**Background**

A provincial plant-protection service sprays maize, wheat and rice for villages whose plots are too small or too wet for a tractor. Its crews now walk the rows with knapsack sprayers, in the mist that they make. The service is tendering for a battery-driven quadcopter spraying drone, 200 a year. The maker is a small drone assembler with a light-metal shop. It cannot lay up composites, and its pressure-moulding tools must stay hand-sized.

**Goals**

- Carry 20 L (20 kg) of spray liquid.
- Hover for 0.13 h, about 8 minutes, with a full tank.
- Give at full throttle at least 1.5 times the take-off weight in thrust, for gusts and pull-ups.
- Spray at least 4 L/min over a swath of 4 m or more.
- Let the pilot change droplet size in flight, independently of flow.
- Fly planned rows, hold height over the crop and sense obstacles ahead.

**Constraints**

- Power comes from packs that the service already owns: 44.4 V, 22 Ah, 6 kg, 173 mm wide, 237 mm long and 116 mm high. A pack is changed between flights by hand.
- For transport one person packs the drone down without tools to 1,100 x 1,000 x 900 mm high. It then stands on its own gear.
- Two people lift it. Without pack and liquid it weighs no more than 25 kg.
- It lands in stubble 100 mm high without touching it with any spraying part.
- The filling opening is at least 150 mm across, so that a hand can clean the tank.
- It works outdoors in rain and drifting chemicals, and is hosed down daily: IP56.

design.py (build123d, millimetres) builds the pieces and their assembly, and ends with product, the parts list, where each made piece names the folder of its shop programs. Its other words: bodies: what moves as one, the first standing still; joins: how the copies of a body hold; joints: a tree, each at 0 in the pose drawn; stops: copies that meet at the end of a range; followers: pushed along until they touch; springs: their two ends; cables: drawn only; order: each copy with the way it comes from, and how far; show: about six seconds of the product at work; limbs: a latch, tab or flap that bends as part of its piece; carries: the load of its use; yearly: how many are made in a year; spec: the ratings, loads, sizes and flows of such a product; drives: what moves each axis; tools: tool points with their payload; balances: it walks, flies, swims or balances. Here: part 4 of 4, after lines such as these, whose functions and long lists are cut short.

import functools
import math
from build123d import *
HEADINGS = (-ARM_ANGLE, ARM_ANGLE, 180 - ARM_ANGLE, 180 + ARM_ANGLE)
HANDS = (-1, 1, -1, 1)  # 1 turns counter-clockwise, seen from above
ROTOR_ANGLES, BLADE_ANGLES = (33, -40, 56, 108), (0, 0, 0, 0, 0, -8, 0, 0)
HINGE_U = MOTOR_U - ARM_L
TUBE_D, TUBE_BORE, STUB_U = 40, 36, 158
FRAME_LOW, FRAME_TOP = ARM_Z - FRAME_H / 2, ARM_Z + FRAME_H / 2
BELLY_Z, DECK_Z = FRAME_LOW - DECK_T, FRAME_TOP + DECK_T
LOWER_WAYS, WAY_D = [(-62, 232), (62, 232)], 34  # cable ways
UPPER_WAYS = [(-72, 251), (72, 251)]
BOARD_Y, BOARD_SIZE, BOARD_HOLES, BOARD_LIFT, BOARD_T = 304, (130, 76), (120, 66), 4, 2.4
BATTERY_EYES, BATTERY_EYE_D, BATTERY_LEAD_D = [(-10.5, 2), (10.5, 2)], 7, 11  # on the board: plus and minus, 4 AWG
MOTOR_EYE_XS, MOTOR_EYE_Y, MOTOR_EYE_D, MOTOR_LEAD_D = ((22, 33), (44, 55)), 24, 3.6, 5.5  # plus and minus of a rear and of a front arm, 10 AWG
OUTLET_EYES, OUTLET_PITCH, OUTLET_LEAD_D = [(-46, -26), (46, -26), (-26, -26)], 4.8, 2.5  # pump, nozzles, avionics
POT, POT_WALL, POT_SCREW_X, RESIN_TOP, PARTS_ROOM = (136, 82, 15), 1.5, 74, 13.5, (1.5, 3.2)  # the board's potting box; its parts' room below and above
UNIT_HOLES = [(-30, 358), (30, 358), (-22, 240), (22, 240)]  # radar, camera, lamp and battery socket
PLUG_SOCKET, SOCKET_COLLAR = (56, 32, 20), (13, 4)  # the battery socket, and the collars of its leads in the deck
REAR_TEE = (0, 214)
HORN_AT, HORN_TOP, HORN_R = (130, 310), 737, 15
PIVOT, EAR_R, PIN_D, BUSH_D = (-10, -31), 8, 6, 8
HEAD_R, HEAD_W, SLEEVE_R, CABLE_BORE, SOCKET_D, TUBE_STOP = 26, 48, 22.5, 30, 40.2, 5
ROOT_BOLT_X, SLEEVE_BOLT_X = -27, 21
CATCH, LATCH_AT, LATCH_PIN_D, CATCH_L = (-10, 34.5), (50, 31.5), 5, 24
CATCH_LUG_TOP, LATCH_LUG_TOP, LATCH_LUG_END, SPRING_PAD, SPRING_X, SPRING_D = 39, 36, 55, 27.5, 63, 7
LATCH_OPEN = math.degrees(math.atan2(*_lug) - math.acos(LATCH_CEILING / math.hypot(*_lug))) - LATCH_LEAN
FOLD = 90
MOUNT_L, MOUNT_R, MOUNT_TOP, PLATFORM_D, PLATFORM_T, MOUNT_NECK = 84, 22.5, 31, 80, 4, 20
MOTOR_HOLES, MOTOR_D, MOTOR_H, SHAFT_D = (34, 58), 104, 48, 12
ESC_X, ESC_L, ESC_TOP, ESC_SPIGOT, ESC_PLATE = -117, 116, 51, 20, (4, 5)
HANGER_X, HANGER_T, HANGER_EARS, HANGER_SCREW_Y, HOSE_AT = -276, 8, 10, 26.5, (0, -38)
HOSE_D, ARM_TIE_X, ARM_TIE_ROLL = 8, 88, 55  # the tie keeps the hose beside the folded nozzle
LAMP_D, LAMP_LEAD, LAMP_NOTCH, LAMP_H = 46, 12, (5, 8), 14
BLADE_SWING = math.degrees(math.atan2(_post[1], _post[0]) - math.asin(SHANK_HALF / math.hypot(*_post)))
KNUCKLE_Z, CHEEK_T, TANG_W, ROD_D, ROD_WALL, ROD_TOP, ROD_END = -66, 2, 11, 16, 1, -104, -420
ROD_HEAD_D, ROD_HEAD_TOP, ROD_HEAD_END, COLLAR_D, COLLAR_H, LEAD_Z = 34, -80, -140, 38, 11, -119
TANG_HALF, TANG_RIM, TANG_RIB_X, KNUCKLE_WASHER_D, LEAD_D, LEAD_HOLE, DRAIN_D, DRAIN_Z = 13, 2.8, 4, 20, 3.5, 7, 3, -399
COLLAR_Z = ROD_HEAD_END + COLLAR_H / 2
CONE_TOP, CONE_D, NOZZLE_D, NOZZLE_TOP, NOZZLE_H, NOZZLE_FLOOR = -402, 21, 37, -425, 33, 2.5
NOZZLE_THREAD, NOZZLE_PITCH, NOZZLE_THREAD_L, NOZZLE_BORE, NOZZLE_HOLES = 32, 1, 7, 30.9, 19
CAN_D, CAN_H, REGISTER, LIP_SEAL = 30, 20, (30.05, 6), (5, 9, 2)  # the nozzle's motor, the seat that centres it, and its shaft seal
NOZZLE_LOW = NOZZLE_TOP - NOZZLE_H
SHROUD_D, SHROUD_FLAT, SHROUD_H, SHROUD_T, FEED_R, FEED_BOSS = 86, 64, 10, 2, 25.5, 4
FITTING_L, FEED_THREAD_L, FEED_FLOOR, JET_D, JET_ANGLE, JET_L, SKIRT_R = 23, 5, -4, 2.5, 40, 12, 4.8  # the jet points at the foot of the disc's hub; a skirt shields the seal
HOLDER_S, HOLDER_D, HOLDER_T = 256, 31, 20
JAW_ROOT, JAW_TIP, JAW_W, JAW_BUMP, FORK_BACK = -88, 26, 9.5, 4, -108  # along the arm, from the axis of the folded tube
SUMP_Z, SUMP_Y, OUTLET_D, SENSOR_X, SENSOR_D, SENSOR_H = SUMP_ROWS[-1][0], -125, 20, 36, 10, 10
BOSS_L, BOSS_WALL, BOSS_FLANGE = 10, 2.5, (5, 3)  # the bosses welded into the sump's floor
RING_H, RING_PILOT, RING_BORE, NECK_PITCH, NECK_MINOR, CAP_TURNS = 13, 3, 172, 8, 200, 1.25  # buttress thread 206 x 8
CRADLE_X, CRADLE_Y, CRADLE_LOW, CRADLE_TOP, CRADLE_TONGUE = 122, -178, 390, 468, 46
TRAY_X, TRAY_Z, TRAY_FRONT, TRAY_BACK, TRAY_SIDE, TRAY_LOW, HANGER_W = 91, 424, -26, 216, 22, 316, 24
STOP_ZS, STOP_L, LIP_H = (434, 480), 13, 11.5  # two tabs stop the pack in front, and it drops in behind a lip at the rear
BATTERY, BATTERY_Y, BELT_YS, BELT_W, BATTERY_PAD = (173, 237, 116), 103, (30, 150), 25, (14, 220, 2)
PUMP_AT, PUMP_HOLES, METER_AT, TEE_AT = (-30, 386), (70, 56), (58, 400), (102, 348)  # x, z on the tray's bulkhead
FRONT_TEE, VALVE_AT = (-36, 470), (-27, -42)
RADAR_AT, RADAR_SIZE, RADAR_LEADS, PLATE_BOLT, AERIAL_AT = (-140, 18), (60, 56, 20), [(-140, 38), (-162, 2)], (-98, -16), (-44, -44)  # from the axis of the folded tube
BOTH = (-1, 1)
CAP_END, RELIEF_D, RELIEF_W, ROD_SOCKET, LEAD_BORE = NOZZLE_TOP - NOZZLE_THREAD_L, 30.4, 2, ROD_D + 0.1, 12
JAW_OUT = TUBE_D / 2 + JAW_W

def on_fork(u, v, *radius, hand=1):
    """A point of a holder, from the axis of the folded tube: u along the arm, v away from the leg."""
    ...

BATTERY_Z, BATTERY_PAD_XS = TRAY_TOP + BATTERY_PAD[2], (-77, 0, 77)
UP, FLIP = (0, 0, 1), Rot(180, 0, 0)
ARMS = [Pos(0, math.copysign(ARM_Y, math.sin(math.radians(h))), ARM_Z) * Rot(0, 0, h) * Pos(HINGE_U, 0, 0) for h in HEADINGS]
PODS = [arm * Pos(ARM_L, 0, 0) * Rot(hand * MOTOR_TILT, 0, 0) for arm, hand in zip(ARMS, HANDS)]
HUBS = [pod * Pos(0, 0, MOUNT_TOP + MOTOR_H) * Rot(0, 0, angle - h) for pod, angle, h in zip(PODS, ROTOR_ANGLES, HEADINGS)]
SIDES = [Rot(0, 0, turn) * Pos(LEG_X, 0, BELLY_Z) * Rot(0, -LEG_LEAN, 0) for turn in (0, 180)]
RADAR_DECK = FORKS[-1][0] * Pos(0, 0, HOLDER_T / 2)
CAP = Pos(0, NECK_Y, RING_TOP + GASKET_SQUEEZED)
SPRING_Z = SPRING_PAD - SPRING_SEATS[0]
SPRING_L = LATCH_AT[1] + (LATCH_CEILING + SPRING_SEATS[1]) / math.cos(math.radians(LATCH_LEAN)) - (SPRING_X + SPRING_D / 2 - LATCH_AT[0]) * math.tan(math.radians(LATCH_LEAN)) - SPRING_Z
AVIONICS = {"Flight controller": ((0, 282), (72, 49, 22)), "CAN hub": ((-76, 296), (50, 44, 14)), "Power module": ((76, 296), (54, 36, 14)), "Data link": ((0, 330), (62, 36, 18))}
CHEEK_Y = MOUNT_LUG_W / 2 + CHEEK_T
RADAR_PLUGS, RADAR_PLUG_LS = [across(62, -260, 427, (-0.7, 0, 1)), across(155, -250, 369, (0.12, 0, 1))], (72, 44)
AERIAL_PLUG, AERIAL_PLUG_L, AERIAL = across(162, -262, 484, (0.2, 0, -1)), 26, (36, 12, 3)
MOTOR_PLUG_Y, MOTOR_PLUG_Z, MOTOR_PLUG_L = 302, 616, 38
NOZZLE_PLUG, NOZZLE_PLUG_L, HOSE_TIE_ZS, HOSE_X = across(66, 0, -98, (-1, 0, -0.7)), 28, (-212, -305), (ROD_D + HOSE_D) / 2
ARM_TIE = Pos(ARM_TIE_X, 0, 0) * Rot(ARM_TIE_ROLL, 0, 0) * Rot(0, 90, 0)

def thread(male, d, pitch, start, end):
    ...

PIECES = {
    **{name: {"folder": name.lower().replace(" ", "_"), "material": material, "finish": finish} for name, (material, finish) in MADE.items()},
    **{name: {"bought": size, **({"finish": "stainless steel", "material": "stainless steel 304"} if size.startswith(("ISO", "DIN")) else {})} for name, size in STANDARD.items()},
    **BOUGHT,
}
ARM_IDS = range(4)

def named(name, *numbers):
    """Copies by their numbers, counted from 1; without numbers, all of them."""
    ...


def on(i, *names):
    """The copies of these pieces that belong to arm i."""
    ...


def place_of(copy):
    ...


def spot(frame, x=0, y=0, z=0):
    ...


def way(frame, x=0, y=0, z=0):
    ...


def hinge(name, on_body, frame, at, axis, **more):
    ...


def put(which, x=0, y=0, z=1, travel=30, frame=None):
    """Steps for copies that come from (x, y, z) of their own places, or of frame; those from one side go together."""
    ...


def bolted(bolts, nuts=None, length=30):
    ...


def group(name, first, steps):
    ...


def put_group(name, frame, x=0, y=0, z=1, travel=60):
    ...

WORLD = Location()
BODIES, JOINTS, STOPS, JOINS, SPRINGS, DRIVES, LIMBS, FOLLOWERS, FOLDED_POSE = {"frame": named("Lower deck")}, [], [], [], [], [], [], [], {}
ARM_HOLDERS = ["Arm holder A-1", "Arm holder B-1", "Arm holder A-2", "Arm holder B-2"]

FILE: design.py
for i, (arm, pod, hub, hand) in enumerate(zip(ARMS, PODS, HUBS, HANDS)):
    n, one = i + 1, lambda name, k=0: on(i, name)[k]
    BODIES[f"arm {n}"] = on(i, "Hinge sleeve", "Hinge bush", "Sleeve bolt", "Arm tie", "Latch pin", "Latch clip", "Latch spring", "Arm tube", "Rod hanger", "Hanger screw", "Hanger nut", "Speed controller",
                            "Controller strap", "Strap screw", "Motor mount", "Mount bolt", "Pinch bolt", "Pinch nut", "Arm lamp", "Motor stator", "Motor bearing",
                            "Motor screw with thread lock", "Rod cheek", "Anti-drip valve", "Valve screw", "Knuckle washer", "Knuckle bolt", "Knuckle spring", "Knuckle nut")
    BODIES[f"latch {n}"] = on(i, "Latch")
    BODIES[f"rotor {n}"] = on(i, "Motor rotor", "Propeller hub", "Hub plate", "Hub screw with thread lock", "Blade bush", "Blade washer", "Blade bolt", "Blade nut")
    BODIES[f"rod {n}"] = on(i, "Rod head", "Rod collar", "Collar bolt", "Collar nut", "Drop rod", "Lead sleeve", "Lead seal", "Hose tie", "Nozzle cap", "Nozzle sleeve", "Nozzle motor", "Nozzle seal", "Nozzle shroud", "Shroud screw", "Nozzle fitting", "Nozzle lead plug")
    BODIES[f"disc {n}"] = on(i, "Nozzle shaft", "Disc shim", "Spray disc", "Disc nut")
    ready = {f"rotor {n}": hand * (90 + HEADINGS[i] - ROTOR_ANGLES[i]) % 360, f"blade {n}a": 90 - BLADE_ANGLES[2 * i], f"blade {n}b": -90 - BLADE_ANGLES[2 * i + 1],
             f"rod {n}": FOLD, f"latch {n}": round(LATCH_OPEN - 1)}
    FOLDED_POSE.update(ready)
    JOINTS += [
        hinge(f"fold {n}", "frame", arm, (PIVOT[0], 0, PIVOT[1]), (0, 1, 0), moves=f"arm {n}", range=[0, FOLD], after=ready, holds_by=[one("Latch"), one("Catch pin")]),
        hinge(f"latch {n}", f"arm {n}", arm, (LATCH_AT[0], 0, LATCH_AT[1]), (0, 1, 0), range=[0, round(LATCH_OPEN, 1)]),
        hinge(f"rotor {n}", f"arm {n}", pod, (0, 0, MOUNT_TOP + MOTOR_H / 2), (0, 0, hand)),
        hinge(f"rod {n}", f"arm {n}", pod, (0, 0, KNUCKLE_Z), (0, 1, 0), range=[0, FOLD], holds_by=[one("Knuckle washer"), one("Rod head")]),
        hinge(f"disc {n}", f"rod {n}", pod, (0, 0, NOZZLE_LOW + 10), (0, 0, hand)),
    ]
    for k, letter in enumerate("ab"):
        blade, swing = one("Propeller blade", k), [round(s * BLADE_SWING - BLADE_ANGLES[2 * i + k], 1) for s in BOTH]
        BODIES[f"blade {n}{letter}"] = [blade]
        JOINTS.append(hinge(f"blade {n}{letter}", f"rotor {n}", place_of(blade), (0, 0, 0), (0, 0, 1), range=swing, holds_by=[one("Blade washer", 2 * k), blade]))
        STOPS += [{"joint": f"blade {n}{letter}", "at": end, "between": [blade, one("Propeller hub")]} for end in swing]
    STOPS += [{"joint": f"{joint} {n}", "at": at, "between": pair} for joint, at, pair in (
        ("fold", 0, on(i, "Hinge sleeve", "Hinge root")), ("fold", FOLD, [one("Arm tube"), ARM_HOLDERS[i]]), ("latch", 0, on(i, "Latch", "Catch pin")),
        ("latch", round(LATCH_OPEN, 1), on(i, "Latch", "Hinge sleeve")), ("rod", 0, on(i, "Rod head", "Motor mount")), ("rod", FOLD, on(i, "Drop rod", "Rod hanger")))]
    JOINS += [[one(a), one(b), how] for a, b, how in (
        ("Arm seat", "Arm stub", "glue"), ("Lead sleeve", "Rod head", "press"), ("Lead seal", "Nozzle cap", "press"),
        ("Hinge root", "Arm stub", "glue"), ("Hinge sleeve", "Arm tube", "glue"), ("Arm lamp", "Arm tube", "glue"), ("Nozzle cap", "Drop rod", "glue"), ("Hinge bush", "Hinge sleeve", "press"),
        ("Catch pin", "Hinge root", "press"), ("Nozzle seal", "Nozzle sleeve", "press"), ("Arm tie", "Arm tube", "tie"), ("Motor mount", "Arm tube", "clamp"), ("Rod hanger", "Arm tube", "clamp"))]
    JOINS += [[ARM_HOLDERS[i], f"Landing loop-{i // 2 + 1}", "clamp"], *[[tie, one("Drop rod"), "tie"] for tie in on(i, "Hose tie")]]
    JOINS.append([f"Holder pin-{(1, 3, 2, 4)[i]}", f"Landing loop-{i // 2 + 1}", "press"])
    # The jaw gives 4 mm and strains 0.6 %; about 50 N at the holder, 25 N at the motor, pull the folded arm out
    fork = place_of(ARM_HOLDERS[i])
    LIMBS.append({"name": f"jaw {n}", "of": ARM_HOLDERS[i], "at": spot(fork, *on_fork(JAW_ROOT, JAW_OUT - JAW_W / 2, hand=hand)), "axis": way(fork, z=hand), "range": [0, 3],
                  "box": [[*on_fork(u, v, hand=hand), z] for u, v, z in zip((JAW_ROOT + 3, JAW_TIP + 1), (0, JAW_OUT + 1)[::hand], (-HOLDER_T, HOLDER_T))]})
    FOLLOWERS.append({"joint": f"jaw {n}", "between": [ARM_HOLDERS[i], one("Arm tube")], "toward": -1})
    SPRINGS.append({"copy": one("Latch spring"), "from": [f"arm {n}", spot(arm, SPRING_X, 0, SPRING_Z)], "to": [f"latch {n}", spot(arm, SPRING_X, 0, SPRING_Z + SPRING_L)]})
    DRIVES += [{"joint": f"rotor {n}", "by": on(i, "Motor stator", "Motor rotor"), "rated": 6.4, "peak": 9.5, "speed": 3100 * 6},  # a hover takes 5.8 with a full tank, 4.5 with half
               {"joint": f"disc {n}", "by": on(i, "Nozzle motor", "Nozzle shaft"), "rated": 0.045, "peak": 0.09, "speed": 9000 * 6}]  # 1.25 L/min, seal and air take 0.036
BODIES.update({"pump": named("Pump rotor"), "cap": ["Tank cap-1", "Cap gasket-1", "Breather valve-1"]})
JOINTS += [hinge("pump", "frame", place_of("Pump rotor-1"), (0, 0, 10), (0, 0, 1)),
           {"name": "cap", "type": "screw", "on": "frame", "moves": "cap", "at": spot(CAP), "axis": list(UP), "pitch": NECK_PITCH, "range": [0, 360 * CAP_TURNS], "comes_out": True}]
DRIVES.append({"joint": "pump", "by": ["Pump-1", "Pump rotor-1"], "rated": 0.15, "peak": 0.3, "speed": 3000 * 6})
RAILS = ["Right rail-1"] * 2 + ["Left rail-1"] * 2
JOINS += [[copy, rail, "glue"] for name in ("Tank pad", "Rail insert") for copy, rail in zip(named(name), RAILS)] + [[plug, "Leg brace-1", "glue"] for plug in named("Brace plug")]
# The avionics and the nozzle driver stick on acrylic foam tape, which is not drawn
JOINS += [*[[f"{name}-1", "Tank-1", "weld"] for name in ("Neck ring", "Outlet boss", "Sensor boss")], *[[insert, "Tank-1", "overmould"] for insert in named("Tank insert")],
          *[[f"{name}-1", "Potting box-1", "glue"] for name in ("Distribution board", "Potting")], ["Link aerial-1", "Arm holder A-1", "glue"], ["Cap gasket-1", "Tank cap-1", "press"], ["Nozzle driver-1", "Upper deck-2", "glue"],
          *[[f"Cover seal-{k}", f"Upper deck-{k}", "glue"] for k in (1, 2)], *[[f"{name}-1", "Upper deck-1", "glue"] for name in AVIONICS],
          *[[pad, "Battery tray-1", "glue"] for pad in named("Battery pad")],
          *[[strap, held, "tie"] for strap in named("Battery strap") for held in ("Battery-1", "Battery tray-1")]]  # drawn tight and closed by hook and loop
PIECES["Nozzle cap"]["threads"] = [thread(True, NOZZLE_THREAD, NOZZLE_PITCH, (0, 0, NOZZLE_TOP - RELIEF_W), (0, 0, CAP_END))]
PIECES["Nozzle sleeve"]["threads"] = [thread(False, NOZZLE_THREAD, NOZZLE_PITCH, (0, 0, NOZZLE_TOP), (0, 0, CAP_END - 1.5))]


def arm_steps(i):
    """The folding part of arm i with its drive and nozzle, built aside and pinned to its root."""
    pod, here = PODS[i], lambda *names: on(i, *names)
    cap = group(f"nozzle cap {i}", here("Nozzle cap"), put(here("Lead seal"), z=-1, travel=15))
    nozzle = group(f"nozzle {i}", here("Nozzle sleeve"), [
        *put(here("Nozzle motor", "Nozzle shaft"), travel=60), *put(here("Nozzle seal"), z=-1), *put(here("Nozzle shroud"), z=-1), *bolted(here("Shroud screw"), length=8), *put(here("Nozzle fitting")),
        *put(here("Disc shim"), z=-1), *put(here("Spray disc"), z=-1), *put(here("Disc nut")), cap, put_group(f"nozzle cap {i}", pod), *put(here("Drop rod")), *put(here("Rod collar"), travel=50), *put(here("Rod head"), travel=50),
        *bolted(here("Collar bolt"), here("Collar nut"), 45), *put(here("Lead sleeve"), travel=15)])
    cheek = group(f"cheek {i}", here("Rod cheek")[:1], [*put(here("Anti-drip valve")), *bolted(here("Valve screw"), length=6)])
    arm = group(f"arm {i}", here("Hinge sleeve"), [
        *put(here("Hinge bush"), z=-1), *put(here("Arm tube"), 1, 0, 0, 80), *bolted(here("Sleeve bolt"), length=6), *put(here("Rod hanger"), travel=340),
        *bolted(here("Hanger screw"), here("Hanger nut"), 16), *put(here("Motor mount"), 1, 0, 0, 100), *bolted(here("Mount bolt"), length=6),
        *put(here("Motor stator", "Motor bearing", "Motor rotor", "Speed controller"), frame=pod), *put(here("Controller strap"), z=-1, travel=70), *bolted(here("Strap screw"), length=6),
        *bolted(here("Motor screw with thread lock"), length=10), *put(here("Arm lamp")), cheek, put_group(f"cheek {i}", pod, 0, 1, 0), *put(here("Rod cheek")[1:]),
        *bolted(here("Pinch bolt"), here("Pinch nut"), 25), nozzle, put_group(f"nozzle {i}", pod, z=-1), *put(here("Knuckle washer"), z=-1, frame=pod * Rot(0, -90, 0)),
        *bolted(here("Knuckle bolt"), length=25), *put(here("Knuckle spring"), travel=14), *put(here("Knuckle nut"), travel=14)])
    return [arm, put_group(f"arm {i}", ARMS[i], 1, 0, 0), *put(here("Hinge pin"), travel=45), *put(here("Hinge clip"), z=-1, frame=place_of(here("Hinge clip")[0]) * Rot(0, 90, 0), travel=12),
            *put(here("Latch spring")), *put(here("Latch")), *put(here("Latch pin")), *put(here("Latch clip"), -1, 0, 0, 12)]


def propeller_steps(i):
    washers = on(i, "Blade washer")
    return [group(f"propeller {i}", on(i, "Propeller hub"), [
        *put(on(i, "Blade bush")), *put(washers[0::2]), *put(on(i, "Propeller blade")), *put(washers[1::2]), *put(on(i, "Hub plate")),
        *bolted(on(i, "Blade bolt"), on(i, "Blade nut"), 30)]),
        put_group(f"propeller {i}", PODS[i]), *bolted(on(i, "Hub screw with thread lock"), length=35)]


def stub_steps(i):
    return [group(f"stub {i}", on(i, "Hinge root"), [*put(on(i, "Catch pin"), z=-1), *put(on(i, "Arm stub"), -1, 0, 0, 80), *bolted(on(i, "Root bolt"), length=6),
                                                    *put(on(i, "Arm seat"), -1, 0, 0, 90), *bolted(on(i, "Seat bolt"), length=6)]), put_group(f"stub {i}", WORLD)]


def deck_steps(k):
    posts, more = range(4 * k - 3, 4 * k + 1), [*put("RTK antenna"), *bolted("Antenna screw", length=8)] if k == 1 else []
    return [group(f"deck {k}", named("Upper deck", k), [*put(named("Grommet", 4 * k - 1, 4 * k), travel=10), *put(named("Cover post", *posts), z=-1), *bolted(named("Post screw with thread lock", *posts), length=6), *more]),
            put_group(f"deck {k}", WORLD)]


def rail_steps(k, name):
    inserts = named("Rail insert", 2 * k - 1, 2 * k)
    return [group(name, named(name), [step for insert, end in zip(inserts, BOTH) for step in put([insert], 0, end, 0, 60)]), put_group(name, WORLD)]


def loop_steps(k):
    holders, side = ARM_HOLDERS[2 * k - 2:2 * k], SIDES[k - 1]
    return [group(f"loop {k}", named("Landing loop", k), put(holders, frame=side, travel=290)), put_group(f"loop {k}", side, z=-1)]


ORDER = [
    {"put": named("Lower deck")}, *put(named("Grommet", 1, 2, 5, 6), travel=10), *rail_steps(1, "Right rail"), *rail_steps(2, "Left rail"), *put("Cross member"), *put("Bolt spacer", travel=65),
    *put(["Battery socket-1", "Status lamp-1", "Hose tee-3"]), *bolted("Unit screw", length=6), *bolted("Lamp bolt", "Lamp nut", 25),
    group("board", ["Potting box-1"], [*put("Distribution board"), {"put": ["Potting-1"], "in_place": "poured"}]), put_group("board", WORLD), *bolted("Board screw", "Board nut", 10), *put("Motor lead plug", frame=WORLD),
    *put("Obstacle radar"), *put(["Camera-1", *named("Camera lamp")], z=-1, frame=WORLD), *bolted("Camera screw", length=12),
    *[step for i in ARM_IDS for step in stub_steps(i)], *deck_steps(1), *deck_steps(2),
    *bolted("Seat screw", length=8), *put("Leg socket", z=-1, frame=WORLD), *bolted("Rail bolt with thread lock", length=75), *bolted("Cross bolt", length=75),
    group("tray", ["Battery tray-1"], [*put("Battery pad", travel=10), *put(["Pump-1", "Pump rotor-1", "Flow meter-1", "Hose tee-1"], 0, -1, 0, frame=WORLD), *bolted(named("Plumbing screw")[:-1], length=6)]), put_group("tray", WORLD, z=-1),
    group("cradle", ["Cradle-1"], [*put(["Hose tee-2"]), *bolted(named("Plumbing screw")[-1:], length=6)]), put_group("cradle", WORLD, z=-1),
    *[{"put": named("Cross nut", *range(first, first + 4)), "path": [[0, 0, -60], [0, out, 0]]} for first, out in ((1, -300), (5, 300))], *bolted("Tray bolt", "Tray nut", 10), *bolted("Stay bolt", "Stay nut", 70),
    *loop_steps(1), *loop_steps(2), *bolted("Leg bolt", "Leg nut", 40), *put("Holder pin", travel=12), *bolted("Holder bolt", "Holder nut", 20),
    group("brace", ["Leg brace-1"], [step for plug, end in zip(named("Brace plug"), BOTH) for step in put([plug], z=end)]), put_group("brace", WORLD, z=-1),
    group("radar", ["Radar plate-1"], [*put("Terrain radar"), *bolted("Radar screw", length=6)]), put_group("radar", SIDES[0]),
    *bolted(["Brace bolt-1", "Radar bolt-1"], "Brace nut", 40), *bolted("Plate bolt", "Plate nut", 12), *put("Link aerial"),
    *put("Tank pad"), *put("Tank guide"), *put("Guide rivet", travel=12),
    # The inserts stand in the mould, and the tank is moulded over them
    group("tank", named("Tank insert"), [*put("Tank"), *put("Neck ring"), *put(["Outlet boss-1", "Sensor boss-1"], z=-1), *put(["Outlet filter-1", "Level sensor-1"], z=-1, travel=60)]),
    put_group("tank", WORLD, travel=300), *put("Tank spacer", z=-1, travel=75), *put("Tank washer", travel=10), *bolted("Tank screw with thread lock", length=80),
    group("cap", ["Tank cap-1"], [*put("Cap gasket", z=-1), *put("Breather valve")]), put_group("cap", WORLD),
    *[step for i in ARM_IDS for step in arm_steps(i)], {"put": [*named("Hose tie"), *named("Arm tie")], "in_place": "tied"},
    *put([*named("Nozzle lead plug"), *named("Radar data plug"), "Radar supply plug-1", "Aerial plug-1"], 0, -1, 0, 15),
    *put([f"{name}-1" for name in [*AVIONICS, "Nozzle driver"]]), *put("Cover seal"), *put(["Nose cover-1", "Tail cover-1"], travel=200), *put("Cover washer", travel=10), *bolted("Cover screw", length=8),
    *[step for i in ARM_IDS for step in propeller_steps(i)],
    {"put": ["Battery-1"], "path": [[0, 0, TRAY_Z + LIP_H + 1 - BATTERY_Z], [0, 420, 0]]}, {"put": named("Battery strap"), "in_place": "tied"},
]

# Supply rails: 44.4 V from the 12S pack through the anti-spark socket (the only hard stop; the pilot disarms by radio) and two 4 AWG leads to the potted distribution board:
#   155 A in a full-load hover, 325 A at full power. The board's leads are soldered in before it is potted.
#   J2 to J5 (37 A each in hover, 79 A at most): two 10 AWG leads, each with a plug in the tail bay that passes the arm's holes, to each speed controller, which comes wired to its motor;
#   throttle and lamp by the arm's signal lead from the flight controller.
#   J6 (fused 5 A): pump, 1.4 A, with its own driver.  J7 (fused 8 A): nozzle driver, 5 A at most, one lead to each nozzle motor.  J8 (fused 3 A): power module, 0.7 A.
#   5 V, 5 A from the power module, 1.8 A taken: flight controller, and through it the lamps, arming switch, flow meter and level sensor.
#   12 V, 5 A from the power module to the CAN hub, 1.3 A taken: both radars, camera, data link; the data link feeds both antennas and its aerial.
# A lead is drawn in one run through its in-line plug, and up to its socket without the plug on its end; the braided sleeve round an arm's leads at its hinge is not drawn
BOARD_TOP = FRAME_LOW + BOARD_LIFT + BOARD_T
OVER_RESIN = FRAME_LOW + RESIN_TOP
LANES = {"plus": (-3, -11.5), "minus": (3, -11.5), "signal": (-8.5, -8.5), "nozzle": (8.5, -8.5)}  # (y, z) in an arm: low, so that a fold takes only 31 to 35 mm of lead
COIL_X, COIL_PITCH, COIL_TURNS = 70, 85, 3  # holds 75 mm of slack
RED, BLACK_RUBBER, CLEAR = "red rubber", "black rubber", "#dfe6dc plastic"


def run(body, frame, *points):
    """Points (x, y, z, direction) of a cable, in frame and fast to body."""
    return [[body, spot(frame, *p[:3]), way(frame, *p[3:])] for p in points]


def fixed(*points, sx=1, sy=1):
    return run("frame", WORLD, *[(sx * x, sy * y, z, sx * a, sy * b, c) for x, y, z, a, b, c in points])


def through(body, plug, length):
    return run(body, plug, (0, 0, 0, 0, 0, 1), (0, 0, length, 0, 0, 1))


def back(points):
    return [[body, at, [-v for v in direction]] for body, at, direction in points[::-1]]


def cable(d, finish, *runs):
    return {"d": d, "finish": finish, "through": [point for part in runs for point in part]}


def under_rail(sx, x, z):
    """From the tail bay down through the deck, forward along a side rail, over the tray's stay, and up into the nose bay."""
    half = [(LOWER_WAYS[1][0] + (145 - x) / 2, LOWER_WAYS[1][1] + z - 564, BELLY_Z + 2, 0, 0, -1), (86, 236, z - 9, 1, 0, 0), (x - 14, 218, z - 5, 1, -1, 0.1), (x, 170, z, 0, -1, 0)]
    return fixed(*half, (x, 0, z + 14, 0, -1, 0), sx=sx) + back(fixed(*half, sx=sx, sy=-1))


def in_arm(i, lane):
    """Low through stub and hinge, then in a loose coil in the tube, which pays out as the arm folds and draws the lead back as it opens."""
    y, z = LANES[lane]
    coil = [point for k in range(4 * COIL_TURNS + 1) for point in run(f"arm {i + 1}", ARMS[i] * Rot(90 * k, 0, 0), (COIL_X + k * COIL_PITCH / 4, y, z, COIL_PITCH / 2 / math.pi, *((-z, y) if k % (4 * COIL_TURNS) else (-z / 3, y / 3))))]
    return run("frame", ARMS[i], (STUB_U - HINGE_U - 4, y, z, 1, 0, 0), (ROOT_BOLT_X, y, z, 1, 0, 0)) + run(f"arm {i + 1}", ARMS[i], (2 * TUBE_STOP, y, z, 1, 0, 0)) + coil


def from_eye(x, y):
    return [(x, BOARD_Y + y, z, 0, 0, 1) for z in (BOARD_TOP, OVER_RESIN)]


def arm_cables(i):
    arm, rod, pod = f"arm {i + 1}", f"rod {i + 1}", PODS[i]
    sx, sy = (1 if i < 2 else -1), (1 if i in (1, 2) else -1)
    to_stub = lambda z: fixed((78, 214, z, 1, -0.1, 0), sx=sx, sy=sy)
    found = []
    for lane, x, finish in zip(("plus", "minus"), MOTOR_EYE_XS[sy < 0], (RED, BLACK_RUBBER)):
        y = LANES[lane][0]
        start = fixed(*from_eye(x, MOTOR_EYE_Y), *[(x, MOTOR_PLUG_Y - along, MOTOR_PLUG_Z, 0, -1, 0) for along in (0, MOTOR_PLUG_L)], sx=sx)
        feed = to_stub(606 + y) if sy > 0 else under_rail(sx, 154 - y, 564) + fixed((86, -220, 604 + y, 1, 0.1, 0), sx=sx)
        found.append(cable(MOTOR_LEAD_D, finish, start, feed, in_arm(i, lane), run(arm, pod, (ESC_X - 24, y, -9, 1, 0, 0), (ESC_X + 2, y, 15, 0, 0, 1))))
    down_nose = fixed((36, -282, 650, 1, 0.2, 0), (*UPPER_WAYS[1][:1], -UPPER_WAYS[1][1], 640, 0.2, 0.3, -1), sx=sx)
    down_tail = fixed((39, 282, 649, 1, -0.2, 0), (UPPER_WAYS[1][0] - 4, UPPER_WAYS[1][1], 640, 0.2, -0.3, -1), sx=sx)
    signal = down_nose + (back(under_rail(sx, 145, 568)) if sy > 0 else [])
    found.append(cable(3, BLACK_RUBBER, signal, to_stub(598), in_arm(i, "signal"), run(arm, pod, (ESC_X - 24, 0, -3, 1, 0, 0.2), (ESC_X - 5, 0, 15, 0, 0, 1))))
    found.append(cable(LEAD_D, BLACK_RUBBER, down_tail, under_rail(sx, 145, 562) if sy < 0 else [], to_stub(594), in_arm(i, "nozzle"),
                       run(arm, pod, (-30, 0, -LAMP_LEAD, 1, 0, 0), (MOUNT_L / 2 - 8, 0, -LAMP_LEAD, 1, 0, 0), (MOUNT_L / 2 + 8, 0, -21, 1, 0, -1.2)), through(rod, pod * NOZZLE_PLUG, NOZZLE_PLUG_L),
                       run(rod, pod, (23, 0, LEAD_Z, -1, 0, 0), (7, 0, LEAD_Z, -1, 0, 0), (-4.3, 0, COLLAR_Z, 0, 0, -1), (0, 0, ROD_END + 20, 0, 0, -1), (0, 0, NOZZLE_LOW + NOZZLE_FLOOR + CAN_H, 0, 0, -1))))
    found += [cable(4.5, BLACK_RUBBER, run(arm, pod, (ESC_X + ESC_L / 2, y, MOUNT_TOP + 4, 1, 0, 0), (-math.sqrt(41 ** 2 - y * y), y, MOUNT_TOP + 4, 1, 0, 0))) for y in (-5, 0, 5)]
    found.append(cable(2, BLACK_RUBBER, run(arm, pod, (ESC_X + 7, 0, 15, 0, 0, -1), (ESC_X + 20, 0, 7, 1, 0, 0), (MOUNT_L / 2 - 10, 0, 7, 1, 0, 0))))
    over_pack = fixed((21, REAR_TEE[1], BELLY_Z - 9, 1, 0, 0), (60, 209, 568, 1, 0, 0.05), (112, 226, 570, 1, 0.6, -0.1), sx=sx)  # close under the deck, above the battery's way out
    tee = fixed((FRONT_TEE[0] + sx * 21, CRADLE_Y - 9, FRONT_TEE[1], sx, 0, 0), (sx * 110, -236, 500, sx, -0.7, 0.5)) if sy < 0 else over_pack
    hose_y, hose_z, valve_y = HOSE_AT[0], HOSE_AT[1], CHEEK_Y + 11
    found.append(cable(HOSE_D, CLEAR, tee, run("frame", ARMS[i], (-72, 30, -68, 1, 0, 0.15)), run(arm, ARMS[i], (45, 29, -23, 1, -0.2, 0.3)), run(arm, ARMS[i] * ARM_TIE, ((TUBE_D + HOSE_D) / 2, 0, 0, 0, 0, 1)),
                       run(arm, pod, (HANGER_X, hose_y, hose_z, 1, 0, 0), (HANGER_X + 35, hose_y, hose_z - 2, 1, 0, -0.1), (-130, valve_y, -46, 1, 0, 0), (VALVE_AT[0] - 26, valve_y, VALVE_AT[1], 1, 0, 0))))
    found.append(cable(HOSE_D, CLEAR, run(arm, pod, (VALVE_AT[0] + 18, valve_y, VALVE_AT[1], 1, 0, 0), (30, valve_y, -80, 0, 0, -1)),
                       run(rod, pod, (23, 13, -150, -0.1, -0.1, -1), *[(HOSE_X, 0, z, 0, 0, -1) for z in HOSE_TIE_ZS], (FEED_R, 0, NOZZLE_LOW + FEED_BOSS + FITTING_L, 0, 0, -1))))
    return found


def pair(d, points, apart):
    """A red and a black lead side by side."""
    return [cable(d, finish, [[body, [at[0] + s * apart / 2, *at[1:]], direction] for body, at, direction in points]) for s, finish in zip(BOTH, (RED, BLACK_RUBBER))]


def lead(d, *points):
    return cable(d, BLACK_RUBBER, fixed(*points))


PUMP_PORT, METER_Y, TEE_Y = (PUMP_AT[0] + 30, TRAY_FRONT - 27), TRAY_FRONT - 14, TRAY_FRONT - 9
outlet = lambda k, points: pair(OUTLET_LEAD_D, fixed(*from_eye(*OUTLET_EYES[k])) + points, OUTLET_PITCH)
SOCKET_Y, (EYE_X, EYE_Y) = UNIT_HOLES[2][1], BATTERY_EYES[1]
ARCH_R = (BOARD_Y + EYE_Y - SOCKET_Y) / 2
NOSE_UP = lambda x: [(x, -LOWER_WAYS[1][1], 568, 0, 0, 1), (x, -LOWER_WAYS[1][1], 584, 0, 0, 1), (x * 1.15, -UPPER_WAYS[1][1], 642, 0, -0.2, 1)]
CABLES = [
    *[found for i in ARM_IDS for found in arm_cables(i)],
    # Battery, socket and board
    *pair(BATTERY_LEAD_D, fixed((0, BATTERY_Y + BATTERY[1] / 2, 482, 0, 1, 0), (0, 300, 524, 0, 0, 1), (0, SOCKET_Y + PLUG_SOCKET[1] / 2, BELLY_Z - PLUG_SOCKET[2] / 2, 0, -1, 0)), 2 * EYE_X),
    *pair(BATTERY_LEAD_D, fixed(*from_eye(0, EYE_Y), (0, SOCKET_Y + ARCH_R, OVER_RESIN + ARCH_R, 0, -1, 0), *[(0, SOCKET_Y, z, 0, 0, -1) for z in (OVER_RESIN, BELLY_Z + SOCKET_COLLAR[1])]), 2 * EYE_X),
    # Pump, nozzle driver and power module
    *outlet(0, fixed((-52, 260, 603, -0.3, -1, 0), (-60, 238, 580, 0, 0, -1), (-100, 222, 545, -1, -1, -1), (-106, 110, 440, 0, -1, -1), (-106, 20, 430, 0, -1, 0), (-106, -26, 436, 0.3, -1, 0), (-40, -46, PUMP_AT[1] + 22, 0, 0, -1))),
    *outlet(1, fixed((62, 272, 603, 1, -0.6, 0.2), (74, 253, 638, 0, -0.2, 1), (54, 238, 662, -1, 0, 0), (28, 259, 650, 0, 1, 0))),
    *outlet(2, fixed((-40, 256, 603, -0.7, -1, 0)) + under_rail(-1, 138, 560) + fixed((-74, -250, 642, 0, 0, 1), (-76, -262, 654, 0, -1, 0), (-76, -278, 648, 0, -1, 0))),
    # Avionics and sensors
    lead(3, (-49, -290, 648, 1, 0, 0), (-36, -290, 648, 1, 0, 0)), lead(3, (36, -292, 648, 1, 0, 0), (51, -292, 648, 1, 0, 0)), lead(3, (0, -306.5, 650, 0, -1, 0), (0, -312, 650, 0, -1, 0)),
    lead(3, (-76, -296, 654, 0, 0, 1), (0, -284, 672, 1, 0, 0), (76, -296, 654, 0, 0, -1)), lead(3, (60, -318, 648, 0, -1, 0), (31, -334, 648, -1, 0, 0)),
    *[lead(2.5, (s * 31, -342, 650, s, 0, 0), (s * 100, -330, 650, s, 0.5, 0), (s * (HORN_AT[0] - 6), -HORN_AT[1], 650, s, 0, 0)) for s in BOTH],
    lead(3, (68, -318, 648, 0, -1, 0), (58, -329, 636, -0.6, -0.2, -1), (40, -347, 612, 0, -1, 0)),
    lead(3, (14, -364, 546, 0, 1, 0), (44, -320, 556, 0.2, 1, 0), (54, -252, 554, 0, 1, 0), *NOSE_UP(54), (66, -274, 650, 0, -1, 0)),
    *[cable(3, BLACK_RUBBER, run("frame", RADAR_DECK, (*on_fork(*at, hand=-1), 0, 0, 0, 1)), through("frame", plug, length), fixed(*NOSE_UP(top), (top * 1.25, -274, 650, 0, -1, 0)))
      for at, plug, length, top in zip(RADAR_LEADS, RADAR_PLUGS, RADAR_PLUG_LS, (59, 68))],
    cable(2.5, BLACK_RUBBER, run("frame", place_of("Link aerial-1"), (-AERIAL[0] / 2 + 4, 0, AERIAL[2], 0, 0, 1)), fixed((204, -262, 404, -0.6, 0, 1)), back(through("frame", AERIAL_PLUG, AERIAL_PLUG_L)),
          fixed(*NOSE_UP(62), (44, -298, 670, -0.6, -1, 0.1), (20, -322, DECK_Z + AVIONICS["Data link"][1][2], 0, 0, -1))),
    lead(2.5, (SENSOR_X, SUMP_Y, SUMP_Z - BOSS_L - SENSOR_H, 0, 0, -1), (66, -130, 356, 1, 0, 0.3), (104, -150, 420, 0.2, -0.2, 1), (112, -176, 490, 0, -1, 1), *NOSE_UP(64), (36, -270, 652, -1, 0, 0)),
    lead(2.5, (METER_AT[0] + 17, METER_Y, METER_AT[1], 1, 0, 0), (116, -90, 452, 0, -1, 0.8), (116, -180, 500, -0.2, -1, 0.6), *NOSE_UP(72), (36, -276, 652, -1, 0, 0)),
    lead(2.5, (PUMP_AT[0] - 2, -60, PUMP_AT[1] + 22, 0, 0, 1), (-116, -84, 456, -0.3, -1, 0.6), (-116, -180, 500, 0.2, -1, 0.6), *NOSE_UP(-66), (-36, -272, 652, 1, 0, 0)),
    cable(3, BLACK_RUBBER, fixed((-36, 358, 568, -1, 0, 0), (-70, 320, 564, 0, -1, 0), (-84, 250, 556, -0.6, -1, 0)), under_rail(-1, 132, 566)[2:], fixed((-68, -250, 642, 0, 0, 1), (-36, -266, 652, 1, 0, 0))),
    cable(3, BLACK_RUBBER, fixed((39, 272, 649, 1, 0, 0), (76, 250, 640, 0, -0.3, -1)), under_rail(1, 136, 564), fixed((78, -250, 638, 0, -0.2, 1), (88, -274, 650, 0, -1, 0))),
    # Hoses: outlet, pump, flow meter, tees
    cable(12, CLEAR, fixed((-24, SUMP_Y, SUMP_Z - BOSS_L - 14, -1, 0, 0), (-78, -90, 343, 0, 1, -0.6), (-36, -52, 318, 1, 0.1, 0), (*PUMP_PORT, PUMP_AT[1] - 32, 0, 0, 1))),
    cable(10, CLEAR, fixed((*PUMP_PORT, PUMP_AT[1] + 32, 0, 0, 1), (29, -43, 454, 1, 0.2, 0), (METER_AT[0], METER_Y, METER_AT[1] + 27, 0, 0, -1))),
    cable(8, CLEAR, fixed((METER_AT[0], METER_Y, METER_AT[1] - 27, 0, 0, -1), (TEE_AT[0] - 20, TEE_Y, TEE_AT[1], 1, 0, 0))),
    cable(8, CLEAR, fixed((TEE_AT[0], TEE_Y, TEE_AT[1] + 21, 0, 0, 1), (104, -34, 420, 0.2, 0.2, 1), (106, 10, 462, 0, 1, 0.5), (104, 100, 540, -0.1, 1, 0.8), (30, 150, 566, -1, 0.5, 0), (0, REAR_TEE[1] - 20, BELLY_Z - 9, 0, 1, 0))),
    cable(8, CLEAR, fixed((TEE_AT[0], TEE_Y, TEE_AT[1] - 21, 0, 0, -1), (94, -90, 314, 0, -1, 1.2), (100, -130, 400, 0, -0.4, 1), (113, -164, 476, 0, -0.5, 1), (70, -192, 520, -1, 0, 0.3), (0, -189, 528, -1, 0, 0),
                          (FRONT_TEE[0], CRADLE_Y - 9, FRONT_TEE[1] + 20, 0, 0, -1))),
]

SPIN = lambda turns: {f"rotor {i + 1}": FOLDED_POSE[f"rotor {i + 1}"] + 360 * turns for i in ARM_IDS}
STRAIGHT = {f"blade {k // 2 + 1}{'ab'[k % 2]}": -angle for k, angle in enumerate(BLADE_ANGLES) if angle}
SPRAY = lambda turns: {**SPIN(turns), "pump": 360 * turns, **{f"disc {i + 1}": 720 * turns for i in ARM_IDS}}
STOW = lambda share: {name: share * at for name, at in FOLDED_POSE.items() if not name.startswith("rotor")}
product = {
    "name": "Agricultural spraying quadcopter drone, 20 L",
    "yearly": 200,
    "pieces": PIECES, "bodies": BODIES, "joins": JOINS, "joints": JOINTS, "stops": STOPS, "springs": SPRINGS, "limbs": LIMBS, "followers": FOLLOWERS, "drives": DRIVES, "cables": CABLES, "order": ORDER,
    "balances": True,
    "tools": [{"on": "Tank-1", "at": [0, -30, 650], "payload_kg": 20}],
    "carries": [{"on": ["Tank-1"], "newtons": 200}],
    "show": [{"move": STRAIGHT, "seconds": 0.2}, {"move": SPRAY(6), "seconds": 3, "steady": True}, {"move": STOW(1), "seconds": 0.8}, {"move": {f"fold {i + 1}": FOLD for i in ARM_IDS}, "seconds": 1},
             {"move": {f"fold {i + 1}": 0 for i in ARM_IDS}, "seconds": 0.8}, {"move": STOW(0), "seconds": 0.6}],
    # 18 kg net and the 6 kg battery; 6.2 kW at that mass in a hover with a full tank, 6.7 kW as drawn; 190 N of thrust at a motor at most
    "spec": {"grams": 24000, "volts": 44.4, "watts": 6200, "run_hours": 0.13, "ip": 56, "use": "aircraft, outdoor, wet", "rpm": 2400,
             "loads": [{"on": "Motor mount-1", "newtons": 190, "way": list(UP), "at": spot(PODS[0], z=MOUNT_TOP)}]},
}
